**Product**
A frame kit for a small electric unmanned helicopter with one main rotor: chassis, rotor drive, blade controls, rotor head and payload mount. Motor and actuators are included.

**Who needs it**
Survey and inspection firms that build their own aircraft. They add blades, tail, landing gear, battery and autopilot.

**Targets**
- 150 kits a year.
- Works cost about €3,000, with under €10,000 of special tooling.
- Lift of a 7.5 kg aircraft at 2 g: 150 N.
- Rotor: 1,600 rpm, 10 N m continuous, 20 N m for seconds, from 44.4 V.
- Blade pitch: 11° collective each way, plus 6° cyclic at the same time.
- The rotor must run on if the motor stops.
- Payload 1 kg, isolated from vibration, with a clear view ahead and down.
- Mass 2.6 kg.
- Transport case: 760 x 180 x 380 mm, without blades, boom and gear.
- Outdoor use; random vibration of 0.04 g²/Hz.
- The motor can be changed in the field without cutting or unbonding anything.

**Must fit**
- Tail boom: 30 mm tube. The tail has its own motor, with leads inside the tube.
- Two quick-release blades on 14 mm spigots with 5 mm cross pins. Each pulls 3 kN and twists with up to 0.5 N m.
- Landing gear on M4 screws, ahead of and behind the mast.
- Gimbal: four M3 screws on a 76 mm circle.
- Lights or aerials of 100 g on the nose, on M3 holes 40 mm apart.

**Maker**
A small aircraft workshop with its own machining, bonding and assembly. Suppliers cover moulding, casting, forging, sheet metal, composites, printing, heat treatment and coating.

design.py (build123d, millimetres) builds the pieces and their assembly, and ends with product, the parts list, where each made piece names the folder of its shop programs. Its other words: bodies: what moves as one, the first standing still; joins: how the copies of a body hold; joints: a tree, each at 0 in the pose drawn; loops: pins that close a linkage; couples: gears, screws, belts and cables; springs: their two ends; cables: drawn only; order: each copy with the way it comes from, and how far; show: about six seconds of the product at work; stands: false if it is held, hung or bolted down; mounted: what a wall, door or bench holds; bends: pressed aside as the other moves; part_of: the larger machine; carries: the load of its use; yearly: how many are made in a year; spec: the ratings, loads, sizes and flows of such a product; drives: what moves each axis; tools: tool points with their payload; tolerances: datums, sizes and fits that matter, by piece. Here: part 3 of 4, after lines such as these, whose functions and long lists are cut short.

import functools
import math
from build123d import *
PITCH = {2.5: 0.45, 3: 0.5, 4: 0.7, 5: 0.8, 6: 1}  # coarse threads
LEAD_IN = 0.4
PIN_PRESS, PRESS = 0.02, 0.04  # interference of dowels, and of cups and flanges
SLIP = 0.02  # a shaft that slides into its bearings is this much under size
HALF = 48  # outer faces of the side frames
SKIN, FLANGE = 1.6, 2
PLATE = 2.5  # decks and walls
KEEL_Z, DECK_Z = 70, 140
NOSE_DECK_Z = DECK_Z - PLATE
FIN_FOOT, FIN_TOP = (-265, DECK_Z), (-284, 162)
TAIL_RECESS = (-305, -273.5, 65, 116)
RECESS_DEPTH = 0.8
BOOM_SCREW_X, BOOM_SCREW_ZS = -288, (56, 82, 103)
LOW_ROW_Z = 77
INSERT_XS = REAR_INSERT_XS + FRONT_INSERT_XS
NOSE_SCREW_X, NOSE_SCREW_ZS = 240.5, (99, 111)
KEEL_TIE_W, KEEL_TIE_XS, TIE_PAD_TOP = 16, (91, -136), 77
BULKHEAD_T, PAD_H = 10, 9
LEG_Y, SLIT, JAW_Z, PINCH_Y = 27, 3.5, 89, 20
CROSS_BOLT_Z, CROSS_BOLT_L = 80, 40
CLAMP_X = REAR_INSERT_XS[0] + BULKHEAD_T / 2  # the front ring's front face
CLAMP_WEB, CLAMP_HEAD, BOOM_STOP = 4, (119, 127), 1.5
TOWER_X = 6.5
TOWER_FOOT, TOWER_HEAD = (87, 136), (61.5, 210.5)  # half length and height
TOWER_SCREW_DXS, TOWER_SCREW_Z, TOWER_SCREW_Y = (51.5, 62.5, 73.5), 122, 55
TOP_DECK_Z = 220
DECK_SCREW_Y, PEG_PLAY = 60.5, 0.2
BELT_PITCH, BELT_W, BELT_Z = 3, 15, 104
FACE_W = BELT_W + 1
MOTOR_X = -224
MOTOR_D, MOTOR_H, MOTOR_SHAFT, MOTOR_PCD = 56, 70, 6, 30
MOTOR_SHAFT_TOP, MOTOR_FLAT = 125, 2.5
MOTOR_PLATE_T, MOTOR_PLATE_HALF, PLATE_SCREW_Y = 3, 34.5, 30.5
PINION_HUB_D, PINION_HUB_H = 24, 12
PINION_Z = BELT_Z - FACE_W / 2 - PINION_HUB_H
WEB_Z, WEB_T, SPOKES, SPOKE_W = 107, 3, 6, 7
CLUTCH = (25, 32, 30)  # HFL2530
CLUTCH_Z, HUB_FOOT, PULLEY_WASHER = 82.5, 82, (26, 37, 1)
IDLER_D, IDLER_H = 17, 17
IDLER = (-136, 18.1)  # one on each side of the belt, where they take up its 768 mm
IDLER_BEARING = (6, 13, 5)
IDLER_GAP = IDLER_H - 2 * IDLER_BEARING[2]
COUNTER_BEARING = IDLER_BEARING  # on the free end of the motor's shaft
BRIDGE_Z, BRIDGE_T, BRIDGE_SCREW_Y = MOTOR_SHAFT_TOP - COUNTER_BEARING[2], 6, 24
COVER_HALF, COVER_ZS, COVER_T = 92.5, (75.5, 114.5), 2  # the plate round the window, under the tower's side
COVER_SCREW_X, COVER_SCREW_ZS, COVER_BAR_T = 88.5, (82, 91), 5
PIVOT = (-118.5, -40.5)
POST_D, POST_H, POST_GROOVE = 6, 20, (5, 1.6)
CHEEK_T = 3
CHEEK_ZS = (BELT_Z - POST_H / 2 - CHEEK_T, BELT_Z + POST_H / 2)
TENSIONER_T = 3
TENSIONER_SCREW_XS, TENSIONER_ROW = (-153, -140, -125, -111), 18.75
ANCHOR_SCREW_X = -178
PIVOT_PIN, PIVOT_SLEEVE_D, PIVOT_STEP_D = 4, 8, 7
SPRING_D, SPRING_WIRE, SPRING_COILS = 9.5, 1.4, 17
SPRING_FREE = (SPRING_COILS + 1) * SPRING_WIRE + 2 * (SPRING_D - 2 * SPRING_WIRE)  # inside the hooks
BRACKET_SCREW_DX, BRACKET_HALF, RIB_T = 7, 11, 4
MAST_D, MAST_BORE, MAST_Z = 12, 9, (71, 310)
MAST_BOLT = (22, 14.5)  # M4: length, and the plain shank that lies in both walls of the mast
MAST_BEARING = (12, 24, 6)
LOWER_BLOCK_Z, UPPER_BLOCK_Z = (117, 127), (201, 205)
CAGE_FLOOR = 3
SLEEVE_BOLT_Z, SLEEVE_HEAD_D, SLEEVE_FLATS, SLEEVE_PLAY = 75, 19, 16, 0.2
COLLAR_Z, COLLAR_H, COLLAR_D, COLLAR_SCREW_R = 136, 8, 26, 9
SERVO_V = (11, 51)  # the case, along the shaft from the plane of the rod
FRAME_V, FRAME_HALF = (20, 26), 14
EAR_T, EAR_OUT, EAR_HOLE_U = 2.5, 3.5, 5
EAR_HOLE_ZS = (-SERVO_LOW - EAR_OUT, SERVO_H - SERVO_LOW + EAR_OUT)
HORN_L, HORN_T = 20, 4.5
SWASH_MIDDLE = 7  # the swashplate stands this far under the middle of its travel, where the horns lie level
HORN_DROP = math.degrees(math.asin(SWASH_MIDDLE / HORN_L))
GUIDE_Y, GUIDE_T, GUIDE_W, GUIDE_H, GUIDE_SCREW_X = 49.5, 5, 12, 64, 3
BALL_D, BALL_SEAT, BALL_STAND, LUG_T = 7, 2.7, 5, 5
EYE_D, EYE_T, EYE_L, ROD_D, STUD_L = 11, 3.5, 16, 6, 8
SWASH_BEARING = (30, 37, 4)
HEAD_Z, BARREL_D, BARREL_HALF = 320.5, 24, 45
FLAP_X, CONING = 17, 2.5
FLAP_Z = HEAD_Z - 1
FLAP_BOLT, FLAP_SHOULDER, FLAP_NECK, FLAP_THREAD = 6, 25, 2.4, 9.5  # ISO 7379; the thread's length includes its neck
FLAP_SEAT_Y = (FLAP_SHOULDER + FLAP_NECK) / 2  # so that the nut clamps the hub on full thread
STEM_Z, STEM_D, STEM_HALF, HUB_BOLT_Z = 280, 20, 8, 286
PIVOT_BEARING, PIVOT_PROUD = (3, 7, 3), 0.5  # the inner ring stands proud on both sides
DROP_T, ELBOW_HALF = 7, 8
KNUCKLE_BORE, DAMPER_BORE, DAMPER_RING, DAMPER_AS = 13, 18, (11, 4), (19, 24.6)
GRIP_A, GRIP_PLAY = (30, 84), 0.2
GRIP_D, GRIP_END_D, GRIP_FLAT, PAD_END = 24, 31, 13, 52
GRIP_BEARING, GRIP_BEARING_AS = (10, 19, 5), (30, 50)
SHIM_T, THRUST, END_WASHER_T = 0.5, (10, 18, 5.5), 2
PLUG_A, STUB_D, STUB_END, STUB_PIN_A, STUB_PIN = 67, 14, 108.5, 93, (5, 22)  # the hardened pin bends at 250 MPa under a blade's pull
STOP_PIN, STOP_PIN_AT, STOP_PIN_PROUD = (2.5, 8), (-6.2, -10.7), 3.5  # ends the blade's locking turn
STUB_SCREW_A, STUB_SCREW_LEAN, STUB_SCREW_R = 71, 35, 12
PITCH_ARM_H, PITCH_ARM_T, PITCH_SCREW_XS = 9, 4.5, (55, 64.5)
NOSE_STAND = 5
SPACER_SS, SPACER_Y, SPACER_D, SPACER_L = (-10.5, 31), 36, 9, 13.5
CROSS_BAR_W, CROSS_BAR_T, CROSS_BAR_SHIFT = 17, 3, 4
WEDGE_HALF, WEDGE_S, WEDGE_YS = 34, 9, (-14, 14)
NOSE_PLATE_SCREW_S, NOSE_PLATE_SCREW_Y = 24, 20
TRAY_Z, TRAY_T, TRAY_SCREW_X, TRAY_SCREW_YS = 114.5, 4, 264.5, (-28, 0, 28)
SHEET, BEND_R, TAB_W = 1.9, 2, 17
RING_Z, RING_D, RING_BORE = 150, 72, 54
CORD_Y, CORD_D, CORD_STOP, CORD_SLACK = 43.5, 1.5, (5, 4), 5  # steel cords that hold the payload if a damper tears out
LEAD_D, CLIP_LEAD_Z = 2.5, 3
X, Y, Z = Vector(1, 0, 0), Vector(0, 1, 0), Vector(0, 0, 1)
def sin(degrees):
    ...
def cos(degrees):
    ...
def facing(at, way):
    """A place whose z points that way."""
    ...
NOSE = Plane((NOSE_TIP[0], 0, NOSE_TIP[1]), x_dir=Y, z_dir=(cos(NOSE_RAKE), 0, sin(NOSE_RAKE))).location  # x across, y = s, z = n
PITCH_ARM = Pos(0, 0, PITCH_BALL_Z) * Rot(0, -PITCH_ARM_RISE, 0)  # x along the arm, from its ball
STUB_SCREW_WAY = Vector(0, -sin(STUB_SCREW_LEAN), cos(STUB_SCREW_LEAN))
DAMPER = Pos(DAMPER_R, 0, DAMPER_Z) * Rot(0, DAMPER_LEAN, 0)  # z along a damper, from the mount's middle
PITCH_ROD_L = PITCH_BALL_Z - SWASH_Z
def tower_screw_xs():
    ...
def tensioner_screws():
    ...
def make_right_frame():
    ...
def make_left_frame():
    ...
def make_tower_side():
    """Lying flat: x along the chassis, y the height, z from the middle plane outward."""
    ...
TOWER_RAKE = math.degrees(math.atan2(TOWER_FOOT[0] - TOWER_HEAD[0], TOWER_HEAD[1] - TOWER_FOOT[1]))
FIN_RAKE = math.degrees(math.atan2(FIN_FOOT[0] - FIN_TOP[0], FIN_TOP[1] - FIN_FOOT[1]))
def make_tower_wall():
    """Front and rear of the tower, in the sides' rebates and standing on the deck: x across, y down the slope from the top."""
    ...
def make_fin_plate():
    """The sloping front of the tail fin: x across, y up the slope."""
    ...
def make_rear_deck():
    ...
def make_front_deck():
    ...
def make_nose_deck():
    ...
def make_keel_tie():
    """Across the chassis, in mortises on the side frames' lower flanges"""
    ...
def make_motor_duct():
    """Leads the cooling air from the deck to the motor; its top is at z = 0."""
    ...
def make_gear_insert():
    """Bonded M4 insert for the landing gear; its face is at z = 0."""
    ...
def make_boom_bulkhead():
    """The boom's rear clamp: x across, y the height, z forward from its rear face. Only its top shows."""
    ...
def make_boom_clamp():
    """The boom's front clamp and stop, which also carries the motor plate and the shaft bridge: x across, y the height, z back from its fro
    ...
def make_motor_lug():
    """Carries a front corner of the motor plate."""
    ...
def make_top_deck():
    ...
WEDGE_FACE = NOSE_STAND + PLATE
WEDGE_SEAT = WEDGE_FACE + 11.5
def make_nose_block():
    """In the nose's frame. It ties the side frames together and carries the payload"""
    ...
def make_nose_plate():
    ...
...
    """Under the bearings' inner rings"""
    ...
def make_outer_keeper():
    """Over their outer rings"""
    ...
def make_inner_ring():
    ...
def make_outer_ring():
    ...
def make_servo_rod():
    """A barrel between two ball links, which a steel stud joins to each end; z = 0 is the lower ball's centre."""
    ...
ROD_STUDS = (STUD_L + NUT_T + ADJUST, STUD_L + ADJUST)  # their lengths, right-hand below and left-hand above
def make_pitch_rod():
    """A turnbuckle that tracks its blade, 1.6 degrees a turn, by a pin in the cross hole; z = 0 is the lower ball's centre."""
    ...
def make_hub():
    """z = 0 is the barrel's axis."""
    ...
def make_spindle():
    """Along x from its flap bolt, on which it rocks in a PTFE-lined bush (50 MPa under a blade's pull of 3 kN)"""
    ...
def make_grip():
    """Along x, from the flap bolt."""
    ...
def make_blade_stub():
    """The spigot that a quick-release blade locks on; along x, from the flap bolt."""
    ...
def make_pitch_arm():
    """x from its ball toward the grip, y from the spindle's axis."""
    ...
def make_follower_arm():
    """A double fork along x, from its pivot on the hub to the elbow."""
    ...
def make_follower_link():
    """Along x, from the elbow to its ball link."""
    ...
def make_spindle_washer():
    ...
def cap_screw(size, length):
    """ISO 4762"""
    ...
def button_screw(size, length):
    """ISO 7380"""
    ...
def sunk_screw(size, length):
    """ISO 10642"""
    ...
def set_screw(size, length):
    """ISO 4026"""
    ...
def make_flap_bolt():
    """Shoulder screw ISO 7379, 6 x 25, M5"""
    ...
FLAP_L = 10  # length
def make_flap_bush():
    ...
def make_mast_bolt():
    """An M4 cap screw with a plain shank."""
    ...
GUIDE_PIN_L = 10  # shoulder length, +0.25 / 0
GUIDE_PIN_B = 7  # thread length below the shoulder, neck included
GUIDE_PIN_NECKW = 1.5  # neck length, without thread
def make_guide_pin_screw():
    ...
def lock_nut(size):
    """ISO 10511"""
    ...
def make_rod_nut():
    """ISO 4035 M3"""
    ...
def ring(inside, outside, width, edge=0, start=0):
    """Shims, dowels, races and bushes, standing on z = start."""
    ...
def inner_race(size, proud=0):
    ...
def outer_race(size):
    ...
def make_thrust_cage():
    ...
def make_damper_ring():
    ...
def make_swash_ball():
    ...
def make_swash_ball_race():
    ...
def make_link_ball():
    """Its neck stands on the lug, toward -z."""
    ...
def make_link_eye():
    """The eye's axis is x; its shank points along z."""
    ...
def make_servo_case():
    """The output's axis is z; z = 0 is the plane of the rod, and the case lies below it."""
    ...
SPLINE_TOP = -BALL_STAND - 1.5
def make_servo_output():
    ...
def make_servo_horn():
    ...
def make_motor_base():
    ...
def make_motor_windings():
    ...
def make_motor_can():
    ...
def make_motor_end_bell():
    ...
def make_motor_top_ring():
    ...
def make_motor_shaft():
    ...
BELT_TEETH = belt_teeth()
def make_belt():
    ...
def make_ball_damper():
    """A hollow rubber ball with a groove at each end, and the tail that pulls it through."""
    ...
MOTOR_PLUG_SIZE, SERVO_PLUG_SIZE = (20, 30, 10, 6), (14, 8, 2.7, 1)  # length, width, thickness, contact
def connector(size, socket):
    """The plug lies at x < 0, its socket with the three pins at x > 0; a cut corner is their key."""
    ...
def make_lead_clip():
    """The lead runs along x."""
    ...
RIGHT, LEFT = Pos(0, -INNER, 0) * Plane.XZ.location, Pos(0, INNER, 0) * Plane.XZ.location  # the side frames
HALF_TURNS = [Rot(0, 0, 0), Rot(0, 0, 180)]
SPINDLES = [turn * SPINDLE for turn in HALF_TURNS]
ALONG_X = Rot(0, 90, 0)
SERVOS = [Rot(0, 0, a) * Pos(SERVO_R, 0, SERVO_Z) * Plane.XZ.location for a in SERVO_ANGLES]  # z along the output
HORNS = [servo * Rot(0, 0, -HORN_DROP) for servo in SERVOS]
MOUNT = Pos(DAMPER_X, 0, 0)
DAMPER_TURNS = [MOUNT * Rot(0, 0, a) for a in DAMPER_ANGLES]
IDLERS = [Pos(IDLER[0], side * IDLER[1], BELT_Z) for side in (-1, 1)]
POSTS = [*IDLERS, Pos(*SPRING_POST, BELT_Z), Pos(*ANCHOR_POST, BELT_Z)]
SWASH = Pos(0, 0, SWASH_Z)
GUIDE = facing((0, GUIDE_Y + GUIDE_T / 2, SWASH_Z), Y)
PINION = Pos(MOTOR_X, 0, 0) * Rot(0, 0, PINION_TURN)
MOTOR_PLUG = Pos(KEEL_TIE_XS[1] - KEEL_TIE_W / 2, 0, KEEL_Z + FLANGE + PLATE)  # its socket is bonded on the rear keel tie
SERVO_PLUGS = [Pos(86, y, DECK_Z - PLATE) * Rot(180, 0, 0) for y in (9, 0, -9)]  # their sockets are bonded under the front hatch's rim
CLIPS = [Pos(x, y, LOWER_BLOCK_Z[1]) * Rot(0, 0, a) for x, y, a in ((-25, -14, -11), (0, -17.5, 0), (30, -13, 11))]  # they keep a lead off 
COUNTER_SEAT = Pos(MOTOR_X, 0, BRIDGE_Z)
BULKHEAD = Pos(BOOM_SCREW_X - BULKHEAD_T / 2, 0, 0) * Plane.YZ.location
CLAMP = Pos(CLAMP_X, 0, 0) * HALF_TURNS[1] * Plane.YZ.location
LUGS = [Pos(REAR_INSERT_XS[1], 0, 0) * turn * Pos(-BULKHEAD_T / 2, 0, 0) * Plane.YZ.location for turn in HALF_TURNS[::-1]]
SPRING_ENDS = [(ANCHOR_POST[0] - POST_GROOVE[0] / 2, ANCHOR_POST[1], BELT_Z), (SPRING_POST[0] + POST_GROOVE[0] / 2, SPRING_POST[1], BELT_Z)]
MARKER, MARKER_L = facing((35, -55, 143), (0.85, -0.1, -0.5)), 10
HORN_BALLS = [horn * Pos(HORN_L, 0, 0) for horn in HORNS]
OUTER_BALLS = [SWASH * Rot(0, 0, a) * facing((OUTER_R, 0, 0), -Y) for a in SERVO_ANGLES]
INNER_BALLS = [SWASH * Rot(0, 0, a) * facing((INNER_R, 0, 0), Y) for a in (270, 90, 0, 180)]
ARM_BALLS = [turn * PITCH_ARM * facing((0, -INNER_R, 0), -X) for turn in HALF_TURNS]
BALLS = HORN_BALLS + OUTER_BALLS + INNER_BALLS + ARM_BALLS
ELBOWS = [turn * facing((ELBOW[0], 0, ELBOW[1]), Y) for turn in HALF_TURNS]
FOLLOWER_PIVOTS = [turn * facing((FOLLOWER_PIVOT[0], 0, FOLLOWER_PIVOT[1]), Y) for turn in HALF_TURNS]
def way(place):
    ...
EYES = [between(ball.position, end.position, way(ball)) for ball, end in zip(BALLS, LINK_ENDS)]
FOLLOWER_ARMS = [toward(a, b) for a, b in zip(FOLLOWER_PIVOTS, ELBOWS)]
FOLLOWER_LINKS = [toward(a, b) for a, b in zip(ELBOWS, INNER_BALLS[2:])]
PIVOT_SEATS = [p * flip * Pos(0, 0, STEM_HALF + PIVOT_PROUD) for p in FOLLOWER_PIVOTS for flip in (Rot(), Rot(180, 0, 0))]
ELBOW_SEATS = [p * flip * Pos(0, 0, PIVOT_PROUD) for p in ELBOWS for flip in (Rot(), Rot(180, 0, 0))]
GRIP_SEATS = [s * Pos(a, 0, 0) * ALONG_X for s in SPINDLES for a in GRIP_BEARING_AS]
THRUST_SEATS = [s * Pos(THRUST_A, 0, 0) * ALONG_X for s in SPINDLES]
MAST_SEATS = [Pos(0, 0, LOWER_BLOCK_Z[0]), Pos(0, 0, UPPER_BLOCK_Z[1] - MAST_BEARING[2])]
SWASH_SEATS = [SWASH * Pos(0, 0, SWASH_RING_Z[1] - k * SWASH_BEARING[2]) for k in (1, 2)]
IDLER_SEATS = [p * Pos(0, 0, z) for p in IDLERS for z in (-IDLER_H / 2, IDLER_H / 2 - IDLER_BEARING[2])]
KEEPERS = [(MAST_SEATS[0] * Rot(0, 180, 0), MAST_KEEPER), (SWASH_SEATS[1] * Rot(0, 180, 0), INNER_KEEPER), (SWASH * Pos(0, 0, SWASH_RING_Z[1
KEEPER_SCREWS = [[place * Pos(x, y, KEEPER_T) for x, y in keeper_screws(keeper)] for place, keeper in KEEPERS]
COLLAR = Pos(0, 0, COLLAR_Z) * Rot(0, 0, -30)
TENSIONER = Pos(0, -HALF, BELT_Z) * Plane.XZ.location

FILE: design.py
NOSE_SPACERS = [NOSE * Pos(side * SPACER_Y, s, WEDGE_FACE) for s in SPACER_SS for side in (-1, 1)]


def each(places, piece):
    return [place * piece for place in places]


def on_both_sides(points, y):
    """Screws into both side frames, from (x, z) points; the right side first."""
    return [facing((x, side * y, z), side * Y) for side in (-1, 1) for x, z in points]


if __name__ == "__main__":
    sunk_4, button_3, mast_bolt, link_ball, link_eye = sunk_screw(4, 20), button_screw(3, 8), make_mast_bolt(), make_link_ball(), make_link_eye()
    assembly = Compound(children=[
        RIGHT * make_right_frame(),  # Right frame-1
        LEFT * make_left_frame(),  # Left frame-1
        *each([Pos(TOWER_X, 0, 0) * turn * Plane.XZ.location for turn in HALF_TURNS], make_tower_side()),  # Tower side
        *each([Pos(TOWER_X, 0, 0) * turn * Plane((TOWER_HEAD[0], 0, TOWER_HEAD[1]), x_dir=Y, z_dir=(-cos(TOWER_RAKE), 0, -sin(TOWER_RAKE))).location for turn in HALF_TURNS], make_tower_wall()),  # Tower wall
        Plane((FIN_FOOT[0], 0, FIN_FOOT[1]), x_dir=Y, z_dir=(cos(FIN_RAKE), 0, sin(FIN_RAKE))).location * make_fin_plate(),  # Fin plate-1
        Pos(0, 0, DECK_Z - PLATE) * make_rear_deck(),  # Rear deck-1
        Pos(0, 0, DECK_Z - PLATE) * make_front_deck(),  # Front deck-1
        Pos(0, 0, NOSE_DECK_Z - PLATE) * make_nose_deck(),  # Nose deck-1
        *each([Pos(x, 0, KEEL_Z + FLANGE) for x in KEEL_TIE_XS], make_keel_tie()),  # Keel tie
        Pos(MOTOR_X, 0, DECK_Z) * make_motor_duct(),  # Motor duct-1
        *each(on_both_sides([(x, LOW_ROW_Z) for x in INSERT_XS], HALF), make_gear_insert()),  # Gear insert
        BULKHEAD * make_boom_bulkhead(),  # Boom bulkhead-1
        CLAMP * make_boom_clamp(),  # Boom clamp-1
        *each([p * facing((PINCH_Y, JAW_Z, BULKHEAD_T / 2), -Y) for p in (BULKHEAD, CLAMP)], cap_screw(3, 16)),  # Pinch screw
        facing((BOOM_SCREW_X, 0, CROSS_BOLT_Z), -Z) * cap_screw(3, CROSS_BOLT_L),  # Boom cross bolt-1
        *each(LUGS, make_motor_lug()),  # Motor lug
        *[facing((BOOM_SCREW_X, side * (HALF - RECESS_DEPTH * (z > TAIL_RECESS[2])), z), side * Y) * sunk_4 for side in (-1, 1) for z in BOOM_SCREW_ZS],  # Bulkhead screw
        make_top_deck(),  # Top deck-1
        *each([Pos(0, side * DECK_SCREW_Y, TOP_DECK_Z - 3) for side in (-1, 1)], button_screw(3, 16)),  # Deck screw
        *each(on_both_sides([(x, TOWER_SCREW_Z) for k, x in enumerate(tower_screw_xs()) if k % 3 != 1], TOWER_SCREW_Y), cap_screw(3, 16)),  # Tower screw
        *each(on_both_sides([(x, TOWER_SCREW_Z) for x in tower_screw_xs()[1::3]], TOWER_SCREW_Y), cap_screw(3, 16)),  # Middle tower screw
        # Payload mount
        NOSE * make_nose_block(),  # Nose block-1
        *each(on_both_sides([(NOSE_SCREW_X, z) for z in NOSE_SCREW_ZS], HALF), sunk_screw(3, 20)),  # Nose screw
        NOSE * Pos(0, 0, NOSE_STAND) * make_nose_plate(),  # Nose plate-1
        *each([NOSE * Pos(side * NOSE_PLATE_SCREW_Y, NOSE_PLATE_SCREW_S, WEDGE_FACE) for side in (-1, 1)], button_3),  # Nose plate screw
        NOSE * make_payload_bracket(),  # Payload bracket-1
        *each([NOSE * Pos(y, WEDGE_S, WEDGE_SEAT) for y in WEDGE_YS], button_screw(3, 20)),  # Bracket screw
        *each(NOSE_SPACERS, make_nose_spacer()),  # Nose spacer
        *each([p * Pos(0, 0, -PLATE) * Rot(180, 0, 0) for p in NOSE_SPACERS], button_3),  # Spacer screw
        *each([NOSE * Pos(0, s, WEDGE_FACE + SPACER_L) for s in SPACER_SS], make_cross_bar()),  # Cross bar
        *each([p * Pos(0, 0, SPACER_L + CROSS_BAR_T) for p in NOSE_SPACERS], button_3),  # Cross bar screw
        MOUNT * Pos(0, 0, TRAY_Z) * make_payload_tray(),  # Payload tray-1
        *each([Pos(TRAY_SCREW_X, y, LUG_Z0) for y in TRAY_SCREW_YS], button_screw(3, 10)),  # Tray screw
        *each([p * Pos(0, 0, LUG_Z0) for p in DAMPER_TURNS], make_damper_lug()),  # Damper lug
        *each([MOUNT * Pos(x, y, TRAY_Z) * Rot(180, 0, 0) for x, y in lug_screws()], button_screw(2.5, 10)),  # Lug screw
        *each([MOUNT * Pos(x, y, LUG_Z0 + SHEET) for x, y in lug_screws()], lock_nut(2.5)),  # Lug nut
        *each([p * DAMPER for p in DAMPER_TURNS], make_ball_damper()),  # Ball damper
        DAMPER_TURNS[0] * Pos(0, 0, RING_Z) * make_payload_ring(),  # Payload ring-1
        *each([MOUNT * Pos(0, side * CORD_Y, RING_Z + SHEET) for side in (-1, 1)], make_payload_cord()),  # Payload cord
        *each([MOUNT * Pos(0, side * CORD_Y, TRAY_Z - CORD_SLACK - CORD_STOP[1]) for side in (-1, 1)], ring(CORD_D - PIN_PRESS, *CORD_STOP)),  # Cord stop
        # Motor and belt
        Pos(MOTOR_X, 0, KEEL_Z) * make_motor_plate(),  # Motor plate-1
        *each([facing((x, y, KEEL_Z), -Z) for x, y in plate_screws()], button_screw(4, 10)),  # Motor plate screw
        Pos(MOTOR_X, 0, 0) * make_motor_base(),  # Motor stator-1
        Pos(MOTOR_X, 0, 0) * make_motor_windings(),  # Motor windings-1
        PINION * make_motor_can(),  # Motor rotor-1
        PINION * make_motor_end_bell(),  # Motor end bell-1
        PINION * make_motor_top_ring(),  # Motor top ring-1
        PINION * make_motor_shaft(),  # Motor shaft-1
        *each([Pos(MOTOR_X + x, y, KEEL_Z + MOTOR_PLATE_T) for x, y in motor_screws()], button_screw(4, 8)),  # Motor screw
        PINION * Pos(0, 0, PINION_Z) * make_motor_pulley(),  # Motor pulley-1
        PINION * Pos(0, 0, BELT_Z + FACE_W / 2) * make_pulley_flange(),  # Pulley flange-1
        *each([PINION * facing(w * (r + 8) + Z * (PINION_Z + PINION_HUB_H / 2), w) for w, r in ((X, MOTOR_FLAT), (Y, (MOTOR_SHAFT - SLIP) / 2))], set_screw(4, 8)),  # Pulley set screw
        COUNTER_SEAT * make_shaft_bridge(),  # Shaft bridge-1
        *each([facing((CLAMP_X - CLAMP_WEB, side * BRIDGE_SCREW_Y, BRIDGE_Z + BRIDGE_T / 2), -X) for side in (-1, 1)], sunk_screw(3, 10)),  # Bridge screw
        COUNTER_SEAT * inner_race(COUNTER_BEARING),  # Counter bearing inner-1
        COUNTER_SEAT * outer_race(COUNTER_BEARING),  # Counter bearing outer-1
        Pos(0, 0, BELT_Z - BELT_W / 2) * make_belt(),  # Belt-1
        Pos(0, 0, BELT_Z) * make_main_pulley(),  # Main pulley-1
        Pos(0, 0, HUB_FOOT) * make_pulley_hub(),  # Pulley hub-1
        *each([Pos(x, y, WEB_Z + WEB_T) for x, y in pulley_screws()], button_screw(3, 10)),  # Pulley screw
        Pos(0, 0, CLUTCH_Z) * outer_race(CLUTCH),  # One-way clutch-1
        Pos(0, 0, CLUTCH_Z) * inner_race(CLUTCH),  # Clutch rollers-1
        Pos(0, 0, SLEEVE_SEAT) * ring(*PULLEY_WASHER),  # Pulley washer-1
        Pos(0, 0, SLEEVE_BOLT_Z) * make_clutch_sleeve(),  # Clutch sleeve-1
        facing((0, -SLEEVE_FLATS / 2, SLEEVE_BOLT_Z), -Y) * mast_bolt,  # Sleeve bolt-1
        facing((0, SLEEVE_FLATS / 2, SLEEVE_BOLT_Z), Y) * lock_nut(4),  # Sleeve nut-1
        Pos(0, 0, SLEEVE_TOP) * make_thrust_spacer(),  # Thrust spacer-1
        *each([turn * Pos(side * COVER_SCREW_X, HALF - SKIN, 0) * Plane.XZ.location for turn in HALF_TURNS[::-1] for side in (-1, 1)], make_cover_bar()),  # Cover bar
        *each(HALF_TURNS[::-1], make_pulley_cover()),  # Pulley cover
        *each(on_both_sides([(side * COVER_SCREW_X, z) for side in (-1, 1) for z in COVER_SCREW_ZS], HALF + COVER_T), button_3),  # Cover screw
        # Tensioner and idlers
        TENSIONER * make_tensioner_plate(),  # Tensioner plate-1
        *each([facing((x, -HALF - TENSIONER_T, z), -Y) for x, z in tensioner_screws() if x in TENSIONER_SCREW_XS[1:3]], button_screw(3, 12)),  # Bar screw
        *each([facing((x, -HALF - TENSIONER_T, z), -Y) for x, z in tensioner_screws() if x not in TENSIONER_SCREW_XS[1:3]], button_screw(3, 12)),  # Corner screw
        facing((ANCHOR_SCREW_X, -HALF - TENSIONER_T, BELT_Z), -Y) * button_screw(3, 10),  # Anchor screw-1
        facing((ANCHOR_SCREW_X, SKIN - HALF, BELT_Z), Y) * lock_nut(3),  # Anchor nut-1
        *each([Pos(0, SKIN - HALF, BELT_Z + side * TENSIONER_ROW) for side in (-1, 1)], make_pivot_bar()),  # Pivot bar
        Pos(*PIVOT, BELT_Z - 22.5) * ring(0, PIVOT_PIN, 45, LEAD_IN),  # Pivot pin-1
        Pos(*PIVOT, BELT_Z) * make_pivot_sleeve(),  # Pivot sleeve-1
        *each([Pos(*PIVOT, z) for z in CHEEK_ZS], make_tensioner_arm()),  # Tensioner arm
        *each(POSTS, make_post()),  # Post
        *each([p * flip * Pos(0, 0, POST_H / 2 + CHEEK_T) for p in POSTS for flip in (Rot(180, 0, 0), Rot())], button_3),  # Post screw
        *each(IDLERS, make_idler_roller()),  # Idler roller
        *each(IDLER_SEATS, inner_race(IDLER_BEARING)),  # Idler bearing inner
        *each(IDLER_SEATS, outer_race(IDLER_BEARING)),  # Idler bearing outer
        *each([p * Pos(0, 0, z) for p in IDLERS for z in (-POST_H / 2, IDLER_H / 2)], ring(POST_D + 0.1, 8, (POST_H - IDLER_H) / 2)),  # Idler shim
        *each([p * Pos(0, 0, -IDLER_GAP / 2) for p in IDLERS], ring(POST_D + 0.1, 8, IDLER_GAP)),  # Idler spacer
        Pos(IDLER[0], HALF - SKIN, BELT_Z) * Plane.XZ.location * make_idler_rib(),  # Idler rib-1
        IDLERS[1] * make_idler_bracket(),  # Idler bracket-1
        *each([facing((IDLER[0] + side * BRACKET_SCREW_DX, HALF, BELT_Z), Y) for side in (-1, 1)], button_screw(3, 10)),  # Idler bracket screw
        Plane(SPRING_ENDS[0], x_dir=Y, z_dir=X).location * make_tension_spring(),  # Tension spring-1
        # Mast and servo cage
        Pos(0, 0, MAST_Z[0]) * make_mast(),  # Mast-1
        *each(MAST_SEATS, inner_race(MAST_BEARING)),  # Mast bearing inner
        *each(MAST_SEATS, outer_race(MAST_BEARING)),  # Mast bearing outer
        COLLAR * make_mast_collar(),  # Mast collar-1
        COLLAR * facing((COLLAR_SCREW_R, -COLLAR_SEAT, COLLAR_H / 2), -Y) * cap_screw(3, 12),  # Collar screw-1
        Pos(0, 0, LOWER_BLOCK_Z[0]) * make_lower_block(),  # Lower block-1
        KEEPERS[0][0] * make_mast_keeper(),  # Mast keeper-1
        *each(KEEPER_SCREWS[0], button_screw(2.5, 6)),  # Keeper screw
        *each([s * Pos(0, 0, -FRAME_V[0]) for s in SERVOS], make_servo_frame()),  # Servo frame
        *each([facing((x, y, LOWER_BLOCK_Z[1] - CAGE_FLOOR), -Z) for x, y in foot_screws()], button_screw(3, 10)),  # Foot screw
        Pos(0, 0, UPPER_BLOCK_Z[0]) * make_upper_block(),  # Upper block-1
        *each([Pos(x, y, UPPER_BLOCK_Z[1]) for x, y in top_screws()], sunk_screw(3, 10)),  # Cage screw
        *each(SERVOS, make_servo_case()),  # Servo case
        *each(HORNS, make_servo_output()),  # Servo output
        *each(HORNS, make_servo_horn()),  # Servo horn
        *each([s * Pos(0, 0, -BALL_STAND) for s in SERVOS], button_screw(3, 6)),  # Horn screw
        *each([s * Pos(side * EAR_HOLE_U, z, EAR_T - FRAME_V[0]) for s in SERVOS for side in (-1, 1) for z in EAR_HOLE_ZS], button_screw(2.5, 8)),  # Ear screw
        Pos(0, GUIDE_Y + GUIDE_T / 2, UPPER_BLOCK_Z[1]) * make_swash_guide(),  # Swash guide-1
        *each([facing((side * GUIDE_SCREW_X, GUIDE_Y + GUIDE_T / 2, UPPER_BLOCK_Z[0]), -Z) for side in (-1, 1)], cap_screw(2.5, 12)),  # Guide screw
        # Swashplate and links
        SWASH * make_swash_ball(),  # Swash ball-1
        SWASH * make_swash_ball_race(),  # Swash ball race-1
        SWASH * make_inner_ring(),  # Inner swash ring-1
        SWASH * make_outer_ring(),  # Outer swash ring-1
        *each(SWASH_SEATS, inner_race(SWASH_BEARING)),  # Swash bearing inner

        *each(SWASH_SEATS, outer_race(SWASH_BEARING)),  # Swash bearing outer
        KEEPERS[1][0] * make_inner_keeper(),  # Inner keeper-1
        KEEPERS[2][0] * make_outer_keeper(),  # Outer keeper-1
        *each(KEEPER_SCREWS[1] + KEEPER_SCREWS[2], button_screw(2.5, 6)),  # Swash keeper screw
        GUIDE * Pos(0, 0, -GUIDE_PIN_L / 2) * make_guide_pin_screw(),  # Guide pin-1
        GUIDE * make_guide_bush(),  # Guide bush-1
        *each(BALLS[:10], link_ball),  # Link ball
        *each(BALLS[10:], link_ball),  # Left-hand link ball
        *each(EYES[:10], link_eye),  # Link eye
        *each(EYES[10:], link_eye),  # Left-hand link eye
        *each([p * Pos(0, 0, BALL_SEAT) for p in BALLS], cap_screw(2.5, 12)),  # Ball screw
        *each(EYES[:3], make_servo_rod()),  # Servo rod
        *each([p * Pos(0, 0, EYE_L - STUD_L) * Rot(180, 0, 0) for p in EYES[:6]], set_screw(3, 2 * STUD_L)),  # Rod stud
        *each(EYES[6:8], make_pitch_rod()),  # Pitch rod
        *each([p * Pos(0, 0, EYE_L) for p in EYES[6:8]], make_rod_nut()),  # Rod nut
        *each(FOLLOWER_ARMS, make_follower_arm()),  # Follower arm
        *each(FOLLOWER_LINKS, make_follower_link()),  # Follower link
        *each([p * Pos(0, 0, EYE_L - 6) * Rot(180, 0, 0) for p in EYES[8:10]], set_screw(3, 12)),  # Link stud
        *each(PIVOT_SEATS + ELBOW_SEATS, inner_race(PIVOT_BEARING, PIVOT_PROUD)),  # Follower bearing inner
        *each(PIVOT_SEATS + ELBOW_SEATS, outer_race(PIVOT_BEARING)),  # Follower bearing outer
        *each([p * Pos(0, 0, PIVOT_BEARING[2] + PIVOT_PROUD) for p in PIVOT_SEATS], button_screw(3, 10)),  # Follower screw
        *each([p * Rot(180, 0, 0) * Pos(0, 0, ELBOW_HALF) for p in ELBOWS], button_screw(3, 16)),  # Elbow screw
        # Rotor head
        Pos(0, 0, HEAD_Z) * make_hub(),  # Rotor hub-1
        facing((0, -STEM_HALF, HUB_BOLT_Z), -Y) * mast_bolt,  # Hub bolt-1
        facing((0, STEM_HALF, HUB_BOLT_Z), Y) * lock_nut(4),  # Hub nut-1
        *each([facing((side * FLAP_X, -FLAP_SEAT_Y, FLAP_Z), -Y) for side in (1, -1)], make_flap_bolt()),  # Flap bolt
        *each([facing((side * FLAP_X, FLAP_SEAT_Y, FLAP_Z), Y) for side in (1, -1)], lock_nut(5)),  # Flap nut
        *each([s * Rot(90, 0, 0) * Pos(0, 0, -FLAP_L / 2) for s in SPINDLES], make_flap_bush()),  # Flap bush
        *each(SPINDLES, make_spindle()),  # Spindle
        *each([s * Pos(a, 0, 0) * ALONG_X for s in SPINDLES for a in DAMPER_AS], make_damper_ring()),  # Damper ring
        *each(SPINDLES, make_grip()),  # Grip
        *each(GRIP_SEATS, inner_race(GRIP_BEARING)),  # Grip bearing inner
        *each(GRIP_SEATS, outer_race(GRIP_BEARING)),  # Grip bearing outer
        *each(THRUST_SEATS, ring(14, THRUST[1] + 0.8, SHIM_T, 0, -SHIM_T)),  # Thrust shim
        *each(THRUST_SEATS, ring(THRUST[0] + 0.4, THRUST[1], 1.5)),  # Thrust housing washer
        *each(THRUST_SEATS, make_thrust_cage()),  # Thrust balls
        *each(THRUST_SEATS, ring(THRUST[0], THRUST[1] - 0.2, 1.5, 0, THRUST[2] - 1.5)),  # Thrust shaft washer
        *each([p * Pos(0, 0, THRUST[2]) for p in THRUST_SEATS], make_spindle_washer()),  # Spindle washer
        *each([p * Pos(0, 0, THRUST[2] + END_WASHER_T) for p in THRUST_SEATS], button_screw(6, 12)),  # Spindle screw
        *each(SPINDLES, make_blade_stub()),  # Blade stub
        *each([s * Pos(STUB_PIN_A, 0, -STUB_PIN[1] / 2) for s in SPINDLES], ring(0, *STUB_PIN, LEAD_IN)),  # Stub pin
        *each([s * facing((GRIP_A[1] + STOP_PIN_PROUD, *STOP_PIN_AT), -X) for s in SPINDLES], ring(0, *STOP_PIN, 0.25)),  # Stop pin
        *each([s * facing(X * STUB_SCREW_A + STUB_SCREW_WAY * side * STUB_SCREW_R, STUB_SCREW_WAY * side) for s in SPINDLES for side in (1, -1)], cap_screw(4, 10)),  # Stub screw
        *each([turn * PITCH_ARM for turn in HALF_TURNS], make_pitch_arm()),  # Pitch arm
        *each([turn * PITCH_ARM * facing((x, -GRIP_FLAT - PITCH_ARM_T, 0), -Y) for turn in HALF_TURNS for x in PITCH_SCREW_XS], button_screw(3, 12)),  # Pitch arm screw
        # Plugs
        MOTOR_PLUG * connector(MOTOR_PLUG_SIZE, False),  # Motor plug-1
        MOTOR_PLUG * connector(MOTOR_PLUG_SIZE, True),  # Motor socket-1
        *each(SERVO_PLUGS, connector(SERVO_PLUG_SIZE, False)),  # Servo plug
        *each(SERVO_PLUGS, connector(SERVO_PLUG_SIZE, True)),  # Servo socket
        *each(CLIPS, make_lead_clip()),  # Lead clip
        MARKER * ring(LEAD_D + 0.1, 5, MARKER_L),  # Lead marker-1
    ])


# ---- The product
def copies(piece, *numbers):
    return [f"{piece}-{n}" for n in numbers]


def all_of(piece, count):
    return copies(piece, *range(1, count + 1))


def made(name, material, finish, **more):
    return {name: {"folder": name.lower().replace(" ", "_"), "material": material, "finish": finish, **more}}


def bought(name, what, finish="bright steel", **more):
    return {name: {"bought": what, "finish": finish, **more}}


def thread(size, start, end, male=False):
    return {"male": male, "d": size, "pitch": PITCH[size], "from": list(start), "to": list(end)}


def bearing(name, what, grams=None):
    """Both rings of a ball bearing."""
    return {f"{name} {race}": {"bought": what, **({"material": "bearing steel 100Cr6", "finish": "bright steel", "grams": grams * share} if grams else {})} for race, share in (("inner", 0.35), ("outer", 0.65))}


LAMINATE, CARBON = "phenolic laminate", "#2b2c2e plastic"
AL6061, AL7075, AL5052, BLACK = "aluminium 6061-T6", "aluminium 7075-T6", "aluminium 5052-H32", "black anodised"
MOTOR = "sensorless brushless outrunner motor 4525, 400 KV, 44.4 V, 52 A, 1.2 N m, 2.5 N m peak, shaft 6 x 55"
SERVO = "brushless servo with position encoder, aluminium case 48 x 20 x 40, 8.4 V, 4 A, 3.2 N m"
BALL_LINK = "ball link rod end, 7 mm ball, M3"
LEFT_LINK = BALL_LINK + " left-hand"
FREEWHEEL = "drawn cup roller clutch with bearings HFL2530, 25 x 32 x 30, 66 N m"
THRUST_BEARING = "thrust ball bearing F10-18M, 10 x 18 x 5.5"
BALL_JOINT = "spherical plain bearing GE12C, 12 x 22 x 10"
MOTOR_CONNECTOR = "keyed plug and socket, three 6 mm bullet contacts, 150 A"
SERVO_CONNECTOR = "keyed servo plug and socket, 3 poles, 5 A"
DARK = "blackened steel"

# Every screw and stud that goes into metal without a lock nut gets medium thread lock.
PIECES = {}
for entry in [
    *[made(n, LAMINATE, CARBON) for n in ("Right frame", "Left frame", "Tower side", "Tower wall", "Fin plate", "Rear deck", "Front deck", "Nose deck", "Keel tie", "Idler rib", "Motor duct", "Nose plate", "Cross bar", "Payload tray")],
    *[made(n, AL6061, BLACK) for n in ("Boom bulkhead", "Boom clamp", "Motor lug", "Nose block", "Payload bracket", "Nose spacer", "Motor plate", "Shaft bridge", "Main pulley", "Pulley flange", "Tensioner plate", "Pivot bar", "Tensioner arm",
                                       "Idler roller", "Idler bracket", "Mast collar", "Lower block", "Upper block", "Servo frame", "Post", "Cover bar")],
    *[made(n, AL7075, BLACK) for n in ("Pulley hub", "Inner swash ring", "Outer swash ring", "Follower arm", "Follower link", "Rotor hub", "Grip", "Blade stub", "Pitch arm", "Servo rod")],
    made("Pitch rod", "alloy steel 42CrMo4", DARK, threads=[thread(3, (0, 0, z), (0, 0, z + sense * (stud - 1)), True) for z, sense, stud in zip((EYE_L - STUD_L, PITCH_ROD_L - EYE_L + STUD_L), (1, -1), ROD_STUDS)]),
    *[made(n, AL5052, BLACK) for n in ("Damper lug", "Payload ring", "Mast keeper", "Inner keeper", "Outer keeper")],
    made("Gear insert", "stainless steel 303", "stainless steel"),
    *[made(n, "brass C360", "brass") for n in ("Thrust spacer", "Guide bush")],
    made("Pivot sleeve", "acetal (POM)", "black plastic"),
    made("Motor pulley", AL7075, "#a89870 anodised"),
    made("Top deck", "PA12", "#222326 plastic"),
    made("Pulley cover", "PA12", "#222326 plastic"),
    made("Swash guide", "acetal (POM)", "black plastic"),
    made("Mast", "alloy steel 42CrMo4", "gold"),
    *[made(n, "alloy steel 42CrMo4", DARK) for n in ("Spindle", "Spindle washer")],
    made("Clutch sleeve", "bearing steel 100Cr6", DARK),
    bought("Tension spring", f"extension spring with hooks, {SPRING_WIRE} x {SPRING_D}, {SPRING_COILS} coils, free length {SPRING_FREE:.1f}, 3.7 N/mm, 7 N initial tension", "stainless steel", material="stainless spring steel 302", grams=5.7, flexible=True),
    bought("Motor stator", MOTOR, "#b01820 anodised", material="aluminium", grams=45, threads=[thread(4, (x, y, MOTOR_H), (x, y, MOTOR_H - 6)) for x, y in motor_screws()]),
    bought("Motor windings", MOTOR, "copper", material="copper on silicon steel", grams=205),
    bought("Motor rotor", MOTOR, "#34363a paint", material="steel with magnets", grams=123),
    bought("Motor end bell", MOTOR, "#b01820 anodised", material="aluminium", grams=18),
    bought("Motor top ring", MOTOR, "#b01820 anodised", material="aluminium", grams=6),
    bought("Motor shaft", MOTOR, material="hardened steel", grams=27),
    bought("Servo case", SERVO, "aluminium", material="aluminium", grams=68),
    bought("Servo output", SERVO, material="steel", grams=2, threads=[thread(3, (0, 0, SPLINE_TOP), (0, 0, SPLINE_TOP - 6))]),
    bought("Servo horn", "servo horn, 25-tooth spline, 20 mm, M2.5", BLACK, material="aluminium", grams=2.3, threads=[thread(2.5, (HORN_L, 0, -BALL_STAND), (HORN_L, 0, -BALL_STAND - HORN_T))]),
    bought("Belt", f"timing belt HTD 3M, 3 mm pitch, 15 wide, endless, {len(BELT_TEETH) * BELT_PITCH} long, {len(BELT_TEETH)} teeth", "#33373b rubber", material="rubber", grams=26, flexible=True),
    bought("One-way clutch", FREEWHEEL, material="steel", grams=21),
    bought("Clutch rollers", FREEWHEEL, material="steel", grams=23),
    bought("Pulley washer", "thrust washer 26 x 37 x 1, bronze", "brass", material="phosphor bronze", grams=4.8),
    bought("Ball damper", "rubber ball damper 22 mm with pull tail, 300 g", "black rubber", material="rubber", grams=4.4),
    bought("Payload cord", "stainless wire rope 1.5 mm, 7 x 7, with a crimped stop at one end", "stainless steel", material="stainless steel", grams=1.1),
    bought("Cord stop", "crimp stop 5 x 4 for 1.5 mm wire rope", "stainless steel", material="stainless steel", grams=0.55),
    *[bought(n, what, "#55585c steel", material="stainless steel", grams=1.2) for n, what in (("Link ball", BALL_LINK), ("Left-hand link ball", LEFT_LINK))],
    *[bought(n, what, "black plastic", material="PA6-GF30", grams=0.7, threads=[thread(3, (0, 0, EYE_L), (0, 0, EYE_L - STUD_L - 1))]) for n, what in (("Link eye", BALL_LINK), ("Left-hand link eye", LEFT_LINK))],
    bought("Swash ball", BALL_JOINT, material="bearing steel 100Cr6", grams=8.5),
    bought("Swash ball race", BALL_JOINT, material="steel with PTFE liner", grams=7.5),
    bought("Thrust housing washer", THRUST_BEARING, material="bearing steel 100Cr6", grams=2),
    bought("Thrust balls", THRUST_BEARING, "brass", material="steel balls in a brass cage", grams=1.5),
    bought("Thrust shaft washer", THRUST_BEARING, material="bearing steel 100Cr6", grams=2),
    bearing("Mast bearing", "BEARING 6901"),
    bearing("Grip bearing", "BEARING 6800"),
    bearing("Idler bearing", "BEARING 686"),
    bearing("Counter bearing", "BEARING 686"),
    bearing("Swash bearing", "thin section ball bearing 6706, 30 x 37 x 4", 7),
    bearing("Follower bearing", "ball bearing 3 x 7 x 3 with extended inner ring", 0.5),
    bought("Thrust shim", "shim ring 14 x 18.8 x 0.5", material="steel", grams=0.5),
    bought("Idler shim", "spacer ring 6 x 8 x 1.5", material="steel", grams=0.25),
    bought("Idler spacer", "spacer ring 6 x 8 x 7", material="aluminium", grams=0.4),
    bought("Guide pin", "shoulder screw 4 x 10, M3, 12.9", DARK, material="alloy steel 12.9", grams=2.1, threads=[thread(3, (0, 0, -GUIDE_PIN_NECKW), (0, 0, -GUIDE_PIN_B), True)]),
    bought("Damper ring", "ORING 11x4", "black rubber"),
    bought("Flap bolt", "shoulder screw 6 x 25, M5, ISO 7379, 12.9", material="alloy steel 12.9", grams=9.3, threads=[thread(5, (0, 0, -FLAP_SHOULDER - FLAP_NECK), (0, 0, -FLAP_SHOULDER - FLAP_THREAD), True)]),
    bought("Flap bush", "wrapped composite bush 6 x 8 x 10", material="mild steel strip with sintered bronze and PTFE lining", grams=1.65),
    bought("Stub pin", "hardened dowel pin 5 m6 x 22, steel, ISO 8734", material="hardened steel, 60 HRC", grams=3.4),
    *[bought(n, "shanked cap screw M4 x 22, 14.5 plain, 12.9", DARK, material="alloy steel 12.9", grams=3.1, threads=[thread(4, (0, 0, -MAST_BOLT[1]), (0, 0, -MAST_BOLT[0]), True)]) for n in ("Sleeve bolt", "Hub bolt")],
    *[bought(n, MOTOR_CONNECTOR, "black plastic", material="PA6", grams=11) for n in ("Motor plug", "Motor socket")],
    bought("Lead marker", "cable marker sleeve, a tag on the lead", "white plastic", material="PVC", grams=0.2),
    *[bought(n, SERVO_CONNECTOR, "black plastic", material="PA6", grams=0.5) for n in ("Servo plug", "Servo socket")],
    bought("Lead clip", "adhesive cable clip for a 2.5 mm lead", "black plastic", material="PA6", grams=0.2),
    *[bought(name, size) for size, names in {
        "ISO10642 M4x20": ("Bulkhead screw",),
        "ISO4762 M3x16": ("Tower screw",),
        "ISO7380 M3x20": ("Bracket screw",),
        "ISO4762 M4x10": ("Stub screw",),
        "ISO4762 M2.5x12": ("Ball screw", "Guide screw"),
        "ISO7380 M3x8": ("Nose plate screw", "Spacer screw", "Cross bar screw", "Post screw", "Cover screw"),
        "ISO7380 M3x6": ("Horn screw",),
        "ISO7380 M2.5x6": ("Keeper screw", "Swash keeper screw"),
        "ISO7380 M3x10": ("Foot screw", "Follower screw", "Tray screw", "Idler bracket screw", "Anchor screw", "Pulley screw"),
        "ISO7380 M3x12": ("Bar screw", "Pitch arm screw"),
        "ISO7380 M3x16": ("Elbow screw",),
        "ISO7380 M2.5x8": ("Ear screw",),
        "ISO7380 M2.5x10": ("Lug screw",),
        "ISO7380 M4x8": ("Motor screw",),
        "ISO7380 M4x10": ("Motor plate screw",),
        "ISO7380 M6x12": ("Spindle screw",),
        "ISO10511 M2.5": ("Lug nut",),
        "ISO10511 M3": ("Anchor nut",),
        "ISO10511 M4": ("Sleeve nut", "Hub nut"),
        "ISO10511 M5": ("Flap nut",),
        "ISO2338 4x45": ("Pivot pin",),
        "ISO2338 2.5x8": ("Stop pin",),
    }.items() for name in names],
    *[bought(name, size, DARK) for name, size in {
        "Deck screw": "ISO7380 M3x16", "Nose screw": "ISO10642 M3x20", "Corner screw": "ISO7380 M3x12", "Cage screw": "ISO10642 M3x10", "Collar screw": "ISO4762 M3x12",
        "Pulley set screw": "ISO4026 M4x8", "Link stud": "ISO4026 M3x12", "Rod stud": "ISO4026 M3x16", "Rod nut": "ISO4035 M3", "Middle tower screw": "ISO4762 M3x16",
        "Pinch screw": "ISO4762 M3x16", "Boom cross bolt": "ISO4762 M3x40", "Bridge screw": "ISO10642 M3x10",
    }.items()],
]:
    PIECES.update(entry)


def link(part, n):
    """Link balls and eyes: 1 to 3 on the horns, 4 to 6 on the outer ring, 7 to 10 on the inner ring, 11 and 12 (left-hand) on the pitch arms."""
    return f"Link {part}-{n}" if n <= 10 else f"Left-hand link {part}-{n - 10}"


def ball(n):
    """A link ball and its screw."""
    return [link("ball", n), f"Ball screw-{n}"]


BODIES = {
    "chassis": ["Right frame-1"],
    "motor rotor": ["Motor rotor-1", "Motor end bell-1", "Motor top ring-1", "Motor shaft-1", "Motor pulley-1", "Pulley flange-1", *all_of("Pulley set screw", 2)],
    "counter ring": ["Counter bearing inner-1"],  # a slip fit on the shaft, so that the motor drops out
    "pulley": ["Main pulley-1", "Pulley hub-1", *all_of("Pulley screw", SPOKES), "One-way clutch-1"],
    "mast": ["Mast-1", "Clutch rollers-1", "Pulley washer-1", "Clutch sleeve-1", "Sleeve bolt-1", "Sleeve nut-1", "Thrust spacer-1", *all_of("Mast bearing inner", 2),
             "Mast collar-1", "Collar screw-1", "Rotor hub-1", "Hub bolt-1", "Hub nut-1", *all_of("Flap bolt", 2), *all_of("Flap nut", 2), *all_of("Follower bearing inner", 4), *all_of("Follower screw", 4)],
    "tensioner arm": ["Pivot sleeve-1", *all_of("Tensioner arm", 2), *copies("Post", 1, 3), *copies("Post screw", 1, 2, 5, 6), *all_of("Idler bearing inner", 2), *all_of("Idler shim", 2), "Idler spacer-1"],
    "guide bush": ["Guide bush-1"],
    "swash ball": ["Swash ball-1"],
    "inner ring": ["Inner swash ring-1", "Swash ball race-1", *all_of("Swash bearing inner", 2), "Inner keeper-1", *all_of("Swash keeper screw", 4), *ball(7), *ball(8), *ball(9), *ball(10)],
    "outer ring": ["Outer swash ring-1", *all_of("Swash bearing outer", 2), "Outer keeper-1", *copies("Swash keeper screw", 5, 6, 7, 8), "Guide pin-1", *ball(4), *ball(5), *ball(6)],
}
for n in (1, 2, 3):
    BODIES[f"horn {n}"] = [f"Servo output-{n}", f"Servo horn-{n}", f"Horn screw-{n}", *ball(n)]
    BODIES[f"servo rod {n}"] = [f"Servo rod-{n}", *copies("Link eye", n, n + 3), *copies("Rod stud", n, n + 3)]
for n in (1, 2):
    pair = (2 * n - 1, 2 * n)
    BODIES[f"idler {n}"] = [f"Idler roller-{n}", *copies("Idler bearing outer", *pair)]
    BODIES[f"spindle {n}"] = [f"Spindle-{n}", f"Flap bush-{n}", *copies("Damper ring", *pair), *copies("Grip bearing inner", *pair), f"Thrust shaft washer-{n}", f"Spindle washer-{n}", f"Spindle screw-{n}"]
    BODIES[f"grip {n}"] = [f"Grip-{n}", *copies("Grip bearing outer", *pair), f"Thrust shim-{n}", f"Thrust housing washer-{n}", f"Thrust balls-{n}", f"Blade stub-{n}", f"Stub pin-{n}", f"Stop pin-{n}",
                           *copies("Stub screw", *pair), f"Pitch arm-{n}", *copies("Pitch arm screw", *pair), *ball(10 + n)]
    BODIES[f"pitch link {n}"] = [f"Pitch rod-{n}", f"Rod nut-{n}", link("eye", 6 + n), link("eye", 10 + n)]
    BODIES[f"follower arm {n}"] = [f"Follower arm-{n}", *copies("Follower bearing outer", *pair), *copies("Follower bearing inner", *[4 + k for k in pair]), f"Elbow screw-{n}"]
    BODIES[f"follower link {n}"] = [f"Follower link-{n}", *copies("Follower bearing outer", *[4 + k for k in pair]), f"Link stud-{n}", f"Link eye-{8 + n}"]


def joint(name, kind, on, moves, place, **more):
    """A joint about, or along, the z of a place."""
    return {"name": name, "type": kind, "on": on, "moves": moves, "at": list(place.position), "axis": list(way(place)), **more}


# From the middle of its travel the swashplate slides 8 mm each way, for 13 degrees of collective pitch. A tilt of 7.5 degrees adds 7 of cyclic,
# for which a servo turns 46 degrees from level. At every end of these ranges the followers are still bent.
SERVO_TRAVEL, SWASH_TRAVEL, SWASH_TILT = 47, 8, 12
CENTRED = {"flap 1": 0, "flap 2": 0}
JOINTS = [
    joint("rotor", "hinge", "chassis", "mast", MAST_SEATS[0]),  # anticlockwise from above, which puts the sprung idler on the slack run
    joint("freewheel", "hinge", "mast", "pulley", Pos(0, 0, CLUTCH_Z + CLUTCH[2] / 2), holds_by=["One-way clutch-1", "Clutch rollers-1"]),  # locked under power, free when the rotor overruns
    joint("motor", "hinge", "chassis", "motor rotor", PINION * Pos(0, 0, MOTOR_H)),
    joint("counter bearing", "hinge", "chassis", "counter ring", COUNTER_SEAT * Pos(0, 0, COUNTER_BEARING[2] / 2)),
    joint("tensioner", "hinge", "chassis", "tensioner arm", Pos(*PIVOT, BELT_Z), range=[-10, 10], holds_by="load"),  # the spring holds it against the belt
    joint("idler 1", "hinge", "tensioner arm", "idler 1", IDLERS[0]),
    joint("idler 2", "hinge", "chassis", "idler 2", IDLERS[1]),
    joint("collective", "slide", "mast", "swash ball", SWASH, range=[SWASH_MIDDLE - SWASH_TRAVEL, SWASH_MIDDLE + SWASH_TRAVEL]),
    joint("cyclic", "ball", "swash ball", "inner ring", SWASH, range=[-SWASH_TILT, SWASH_TILT]),
    joint("swash bearing", "hinge", "inner ring", "outer ring", SWASH_SEATS[0]),
    joint("guide bush", "slide", "outer ring", "guide bush", GUIDE, range=[-1, 1]),  # it also rolls on its pin
]
LOOPS = [{"between": ["chassis", "guide bush"], "type": "slot", "at": list(GUIDE.position), "axis": [0, 1, 0], "along": [0, 0, 1]}]
for n in (1, 2, 3):
    JOINTS += [joint(f"servo {n}", "hinge", "chassis", f"horn {n}", SERVOS[n - 1] * Pos(0, 0, -SERVO_V[0]), range=[HORN_DROP - SERVO_TRAVEL, HORN_DROP + SERVO_TRAVEL],
                     after={**CENTRED, **{f"servo {k}": HORN_DROP for k in (1, 2, 3) if k != n}}),
               joint(f"rod {n}", "ball", f"horn {n}", f"servo rod {n}", HORN_BALLS[n - 1], range=[-15, 15])]
    LOOPS.append({"between": [f"servo rod {n}", "outer ring"], "type": "ball", "at": list(OUTER_BALLS[n - 1].position)})
for n in (1, 2):
    JOINTS += [joint(f"flap {n}", "hinge", "mast", f"spindle {n}", SPINDLES[n - 1] * Rot(90, 0, 0), range=[-2, 2], holds_by=[f"Damper ring-{2 * n}", "Rotor hub-1"]),
               joint(f"pitch {n}", "hinge", f"spindle {n}", f"grip {n}", GRIP_SEATS[2 * n - 2], range=[-32, 12]),
               joint(f"pitch link {n}", "ball", "inner ring", f"pitch link {n}", INNER_BALLS[n - 1], range=[-15, 15]),
               joint(f"follower {n}", "hinge", "mast", f"follower arm {n}", FOLLOWER_PIVOTS[n - 1], range=[-38, 26]),
               joint(f"elbow {n}", "hinge", f"follower arm {n}", f"follower link {n}", ELBOWS[n - 1], range=[-44, 50])]
    LOOPS += [{"between": [f"pitch link {n}", f"grip {n}"], "type": "ball", "at": list(ARM_BALLS[n - 1].position)},
              {"between": [f"follower link {n}", "inner ring"], "type": "ball", "at": list(INNER_BALLS[n + 1].position)}]

FRAMES = ["Right frame-1", "Left frame-1"]
JOINS = [
    *[[plate, frame, "glue"] for plate in ("Rear deck-1", "Front deck-1", "Nose deck-1", *all_of("Keel tie", 2), "Fin plate-1", "Boom clamp-1") for frame in FRAMES],
    *[[wall, side, "glue"] for wall in all_of("Tower wall", 2) for side in all_of("Tower side", 2)],
    *[[side, frame, "glue"] for side, frame in zip(all_of("Tower side", 2), FRAMES)],
    *[[f"Gear insert-{n}", FRAMES[n > 4], "glue"] for n in range(1, 9)],
    *[[f"Gear insert-{n}", foot, "glue"] for n, foot in ((1, "Boom clamp-1"), (2, "Motor lug-1"), (5, "Boom clamp-1"), (6, "Motor lug-2"))],
    *[[lug, frame, "glue"] for lug, frame in zip(all_of("Motor lug", 2), FRAMES)],
    ["Motor duct-1", "Rear deck-1", "glue"],
    ["Idler rib-1", "Left frame-1", "glue"],
    *[[f"Cover bar-{n}", FRAMES[n > 2], "glue"] for n in (1, 2, 3, 4)],
    *[[f"Payload cord-{n}", "Payload ring-1", "glue"] for n in (1, 2)],  # against rattling; the stop carries the load
    *[[f"Cord stop-{n}", f"Payload cord-{n}", "press"] for n in (1, 2)],  # crimped on
    ["Motor socket-1", "Keel tie-2", "glue"],
    *[[p, "Front deck-1", "glue"] for p in all_of("Servo socket", 3)],
    *[[p, "Lower block-1", "glue"] for p in all_of("Lead clip", 3)],
    *[[f"Ball damper-{n}", held, "snap"] for n in (1, 2, 3, 4) for held in (f"Damper lug-{n}", "Payload ring-1")],  # their lips are pulled through the holes
    ["Pulley flange-1", "Motor pulley-1", "press"],
    ["One-way clutch-1", "Pulley hub-1", "press"],
    ["Mast collar-1", "Mast-1", "clamp"],
    ["Rotor hub-1", "Mast-1", "clamp"],
    ["Mast bearing outer-1", "Lower block-1", "press"],
    ["Mast bearing outer-2", "Upper block-1", "press"],
    ["Counter bearing outer-1", "Shaft bridge-1", "press"],
    ["Mast bearing inner-2", "Mast-1", "glue"],  # weak retaining compound keeps it from creeping; a tap on the mast's end breaks it
    *[["Pivot pin-1", bar, "press"] for bar in all_of("Pivot bar", 2)],
    *[[f"Idler bearing outer-{k}", f"Idler roller-{(k + 1) // 2}", "press"] for k in (1, 2, 3, 4)],
    ["Swash ball race-1", "Inner swash ring-1", "press"],
    ["Swash ball race-1", "Inner swash ring-1", "glue"],  # its retaining compound keeps it down on its shoulder
    *[[race, "Outer swash ring-1", "press"] for race in all_of("Swash bearing outer", 2)],
    *[[race, "Inner swash ring-1", "glue"] for race in all_of("Swash bearing inner", 2)],  # weak retaining compound against creep; the keeper carries the load
    *[[f"Follower bearing outer-{k + 4 * j}", f"{piece}-{(k + 1) // 2}", "press"] for j, piece in enumerate(("Follower arm", "Follower link")) for k in (1, 2, 3, 4)],
    *[[f"Grip bearing outer-{k}", f"Grip-{(k + 1) // 2}", "press"] for k in (1, 2, 3, 4)],
    *[[f"{pin}-{n}", f"{seat}-{n}", "press"] for pin, seat in (("Stub pin", "Blade stub"), ("Stop pin", "Grip"), ("Flap bush", "Spindle")) for n in (1, 2)],
]


def put(names, source=None, travel=30, **more):
    """A step of the assembly: these copies come from that way."""
    return {"put": names if isinstance(names, list) else [names], **({"from": list(source), "travel": travel} if source is not None else {}), **more}


def group(name, steps, source, travel):
    """Built aside, then fitted."""
    return [{"group": name, "steps": steps}, put(f"@{name}", source, travel)]


def races(name, n):
    return [f"{name} inner-{n}", f"{name} outer-{n}"]


def from_both_sides(piece, count):
    return [put(all_of(piece, count // 2), -Y), put(copies(piece, *range(count // 2 + 1, count + 1)), Y)]


def link_end(n):
    return [link("eye", n), link("ball", n)]


def ball_screws(*numbers):
    return [put(f"Ball screw-{n}", way(BALLS[n - 1]), 13) for n in numbers]


def pitch_link(n, source):
    return [*group(f"pitch link {n}", [put(f"Pitch rod-{n}"), put(f"Rod nut-{n}", -Z), put(link_end(6 + n), -Z), put(link_end(10 + n), Z)], source, 30), *ball_screws(6 + n)]


def idler(n):
    return [{"group": f"idler {n}", "steps": [
        put(f"Idler roller-{n}"), put(races("Idler bearing", 2 * n - 1), -Z), put(f"Idler spacer-{n}", Z), put(races("Idler bearing", 2 * n), Z), put(f"Post-{n}", Z), put(f"Idler shim-{2 * n - 1}", -Z), put(f"Idler shim-{2 * n}", Z)]}]


def post_screws(*posts):
    return [put([f"Post screw-{2 * n - 1}" for n in posts], -Z, 10), put([f"Post screw-{2 * n}" for n in posts], Z, 10)]


SWASHPLATE = [put("Inner swash ring-1"), put(["Swash ball race-1", "Swash ball-1"], Z)]
for n, out, side in ((1, X, Y), (2, -X, -Y)):
    down = -way(EYES[7 + n])
    SWASHPLATE += [
        *group(f"follower link {n}", [put(f"Follower link-{n}"), put(races("Follower bearing", 2 * n + 3), side), put(races("Follower bearing", 2 * n + 4), -side),
                                      put(f"Link stud-{n}", down), put(link_end(8 + n), down)], out, 30), *ball_screws(8 + n)]
SWASHPLATE += pitch_link(2, Y) + group("outer ring", [put("Outer swash ring-1"), put(races("Swash bearing", 2), Z), put(races("Swash bearing", 1), Z),
                                                    put("Outer keeper-1", Z), put(copies("Swash keeper screw", 5, 6, 7, 8), Z)], -Z, 30)
SWASHPLATE += [put("Inner keeper-1", -Z), put(all_of("Swash keeper screw", 4), -Z)]
NOSE_OUT = way(NOSE)
# The shell is bonded first, each plate in its rebate or mortise. All that moves then goes in through its openings, and comes out again by screws.
ORDER = [
    put("Left frame-1"), put("Idler rib-1", -Y), put(copies("Cover bar", 3, 4), -Y), put("Boom bulkhead-1", -Y), put("Boom clamp-1", -Y), put("Motor lug-2", -Y), put("Nose block-1", -Y), put(all_of("Keel tie", 2), -Y),
    *group("right side", [put("Right frame-1"), put("Motor lug-1", Y), put(copies("Cover bar", 1, 2), Y)], -Y, 80),
    *from_both_sides("Bulkhead screw", 6), *from_both_sides("Nose screw", 4), *from_both_sides("Gear insert", 8), put("Motor socket-1", Z),
    *group("rear deck", [put("Rear deck-1"), put("Motor duct-1", -Z)], Z, 40),
    put("Nose deck-1", Z), *group("front deck", [put("Front deck-1"), put(all_of("Servo socket", 3), -Z)], Z, 40),
    put("Fin plate-1", (cos(FIN_RAKE), 0, sin(FIN_RAKE))),
    {"group": "lower block", "steps": [put("Lower block-1"), put(races("Mast bearing", 1), -Z), put("Mast keeper-1", -Z), put(all_of("Keeper screw", 3), -Z), put(all_of("Lead clip", 3), Z)]},
    put("@lower block", path=[[0, 0, -24], [-TOWER_X, 0, 0], [0, -110, 0]]),  # through the pulley's window
    put("Tower side-1", -Y), put("Tower side-2", Y), *from_both_sides("Tower screw", 8), *from_both_sides("Middle tower screw", 4),
    *[put(f"Tower wall-{n}", (end * cos(TOWER_RAKE), 0, sin(TOWER_RAKE))) for n, end in ((1, 1), (2, -1))],
    put(all_of("Pinch screw", 2), -Z), put("Boom cross bolt-1", -Z, 45),
]
for n, path in ((2, [[0, 0, 5], [16, 0, 0], [0, 0, 100]]), (1, [[0, 0, 100]]), (3, [[0, 0, 100]])):
    out = way(SERVOS[n - 1])
    ORDER += [{"group": f"servo {n}", "steps": [put(f"Servo frame-{n}"), put([f"Servo case-{n}", f"Servo output-{n}"], out, 40), put(copies("Ear screw", *range(4 * n - 3, 4 * n + 1)), out),
                                                put(f"Servo horn-{n}", out), put(f"Horn screw-{n}", out)]}, put(f"@servo {n}", path=path)]
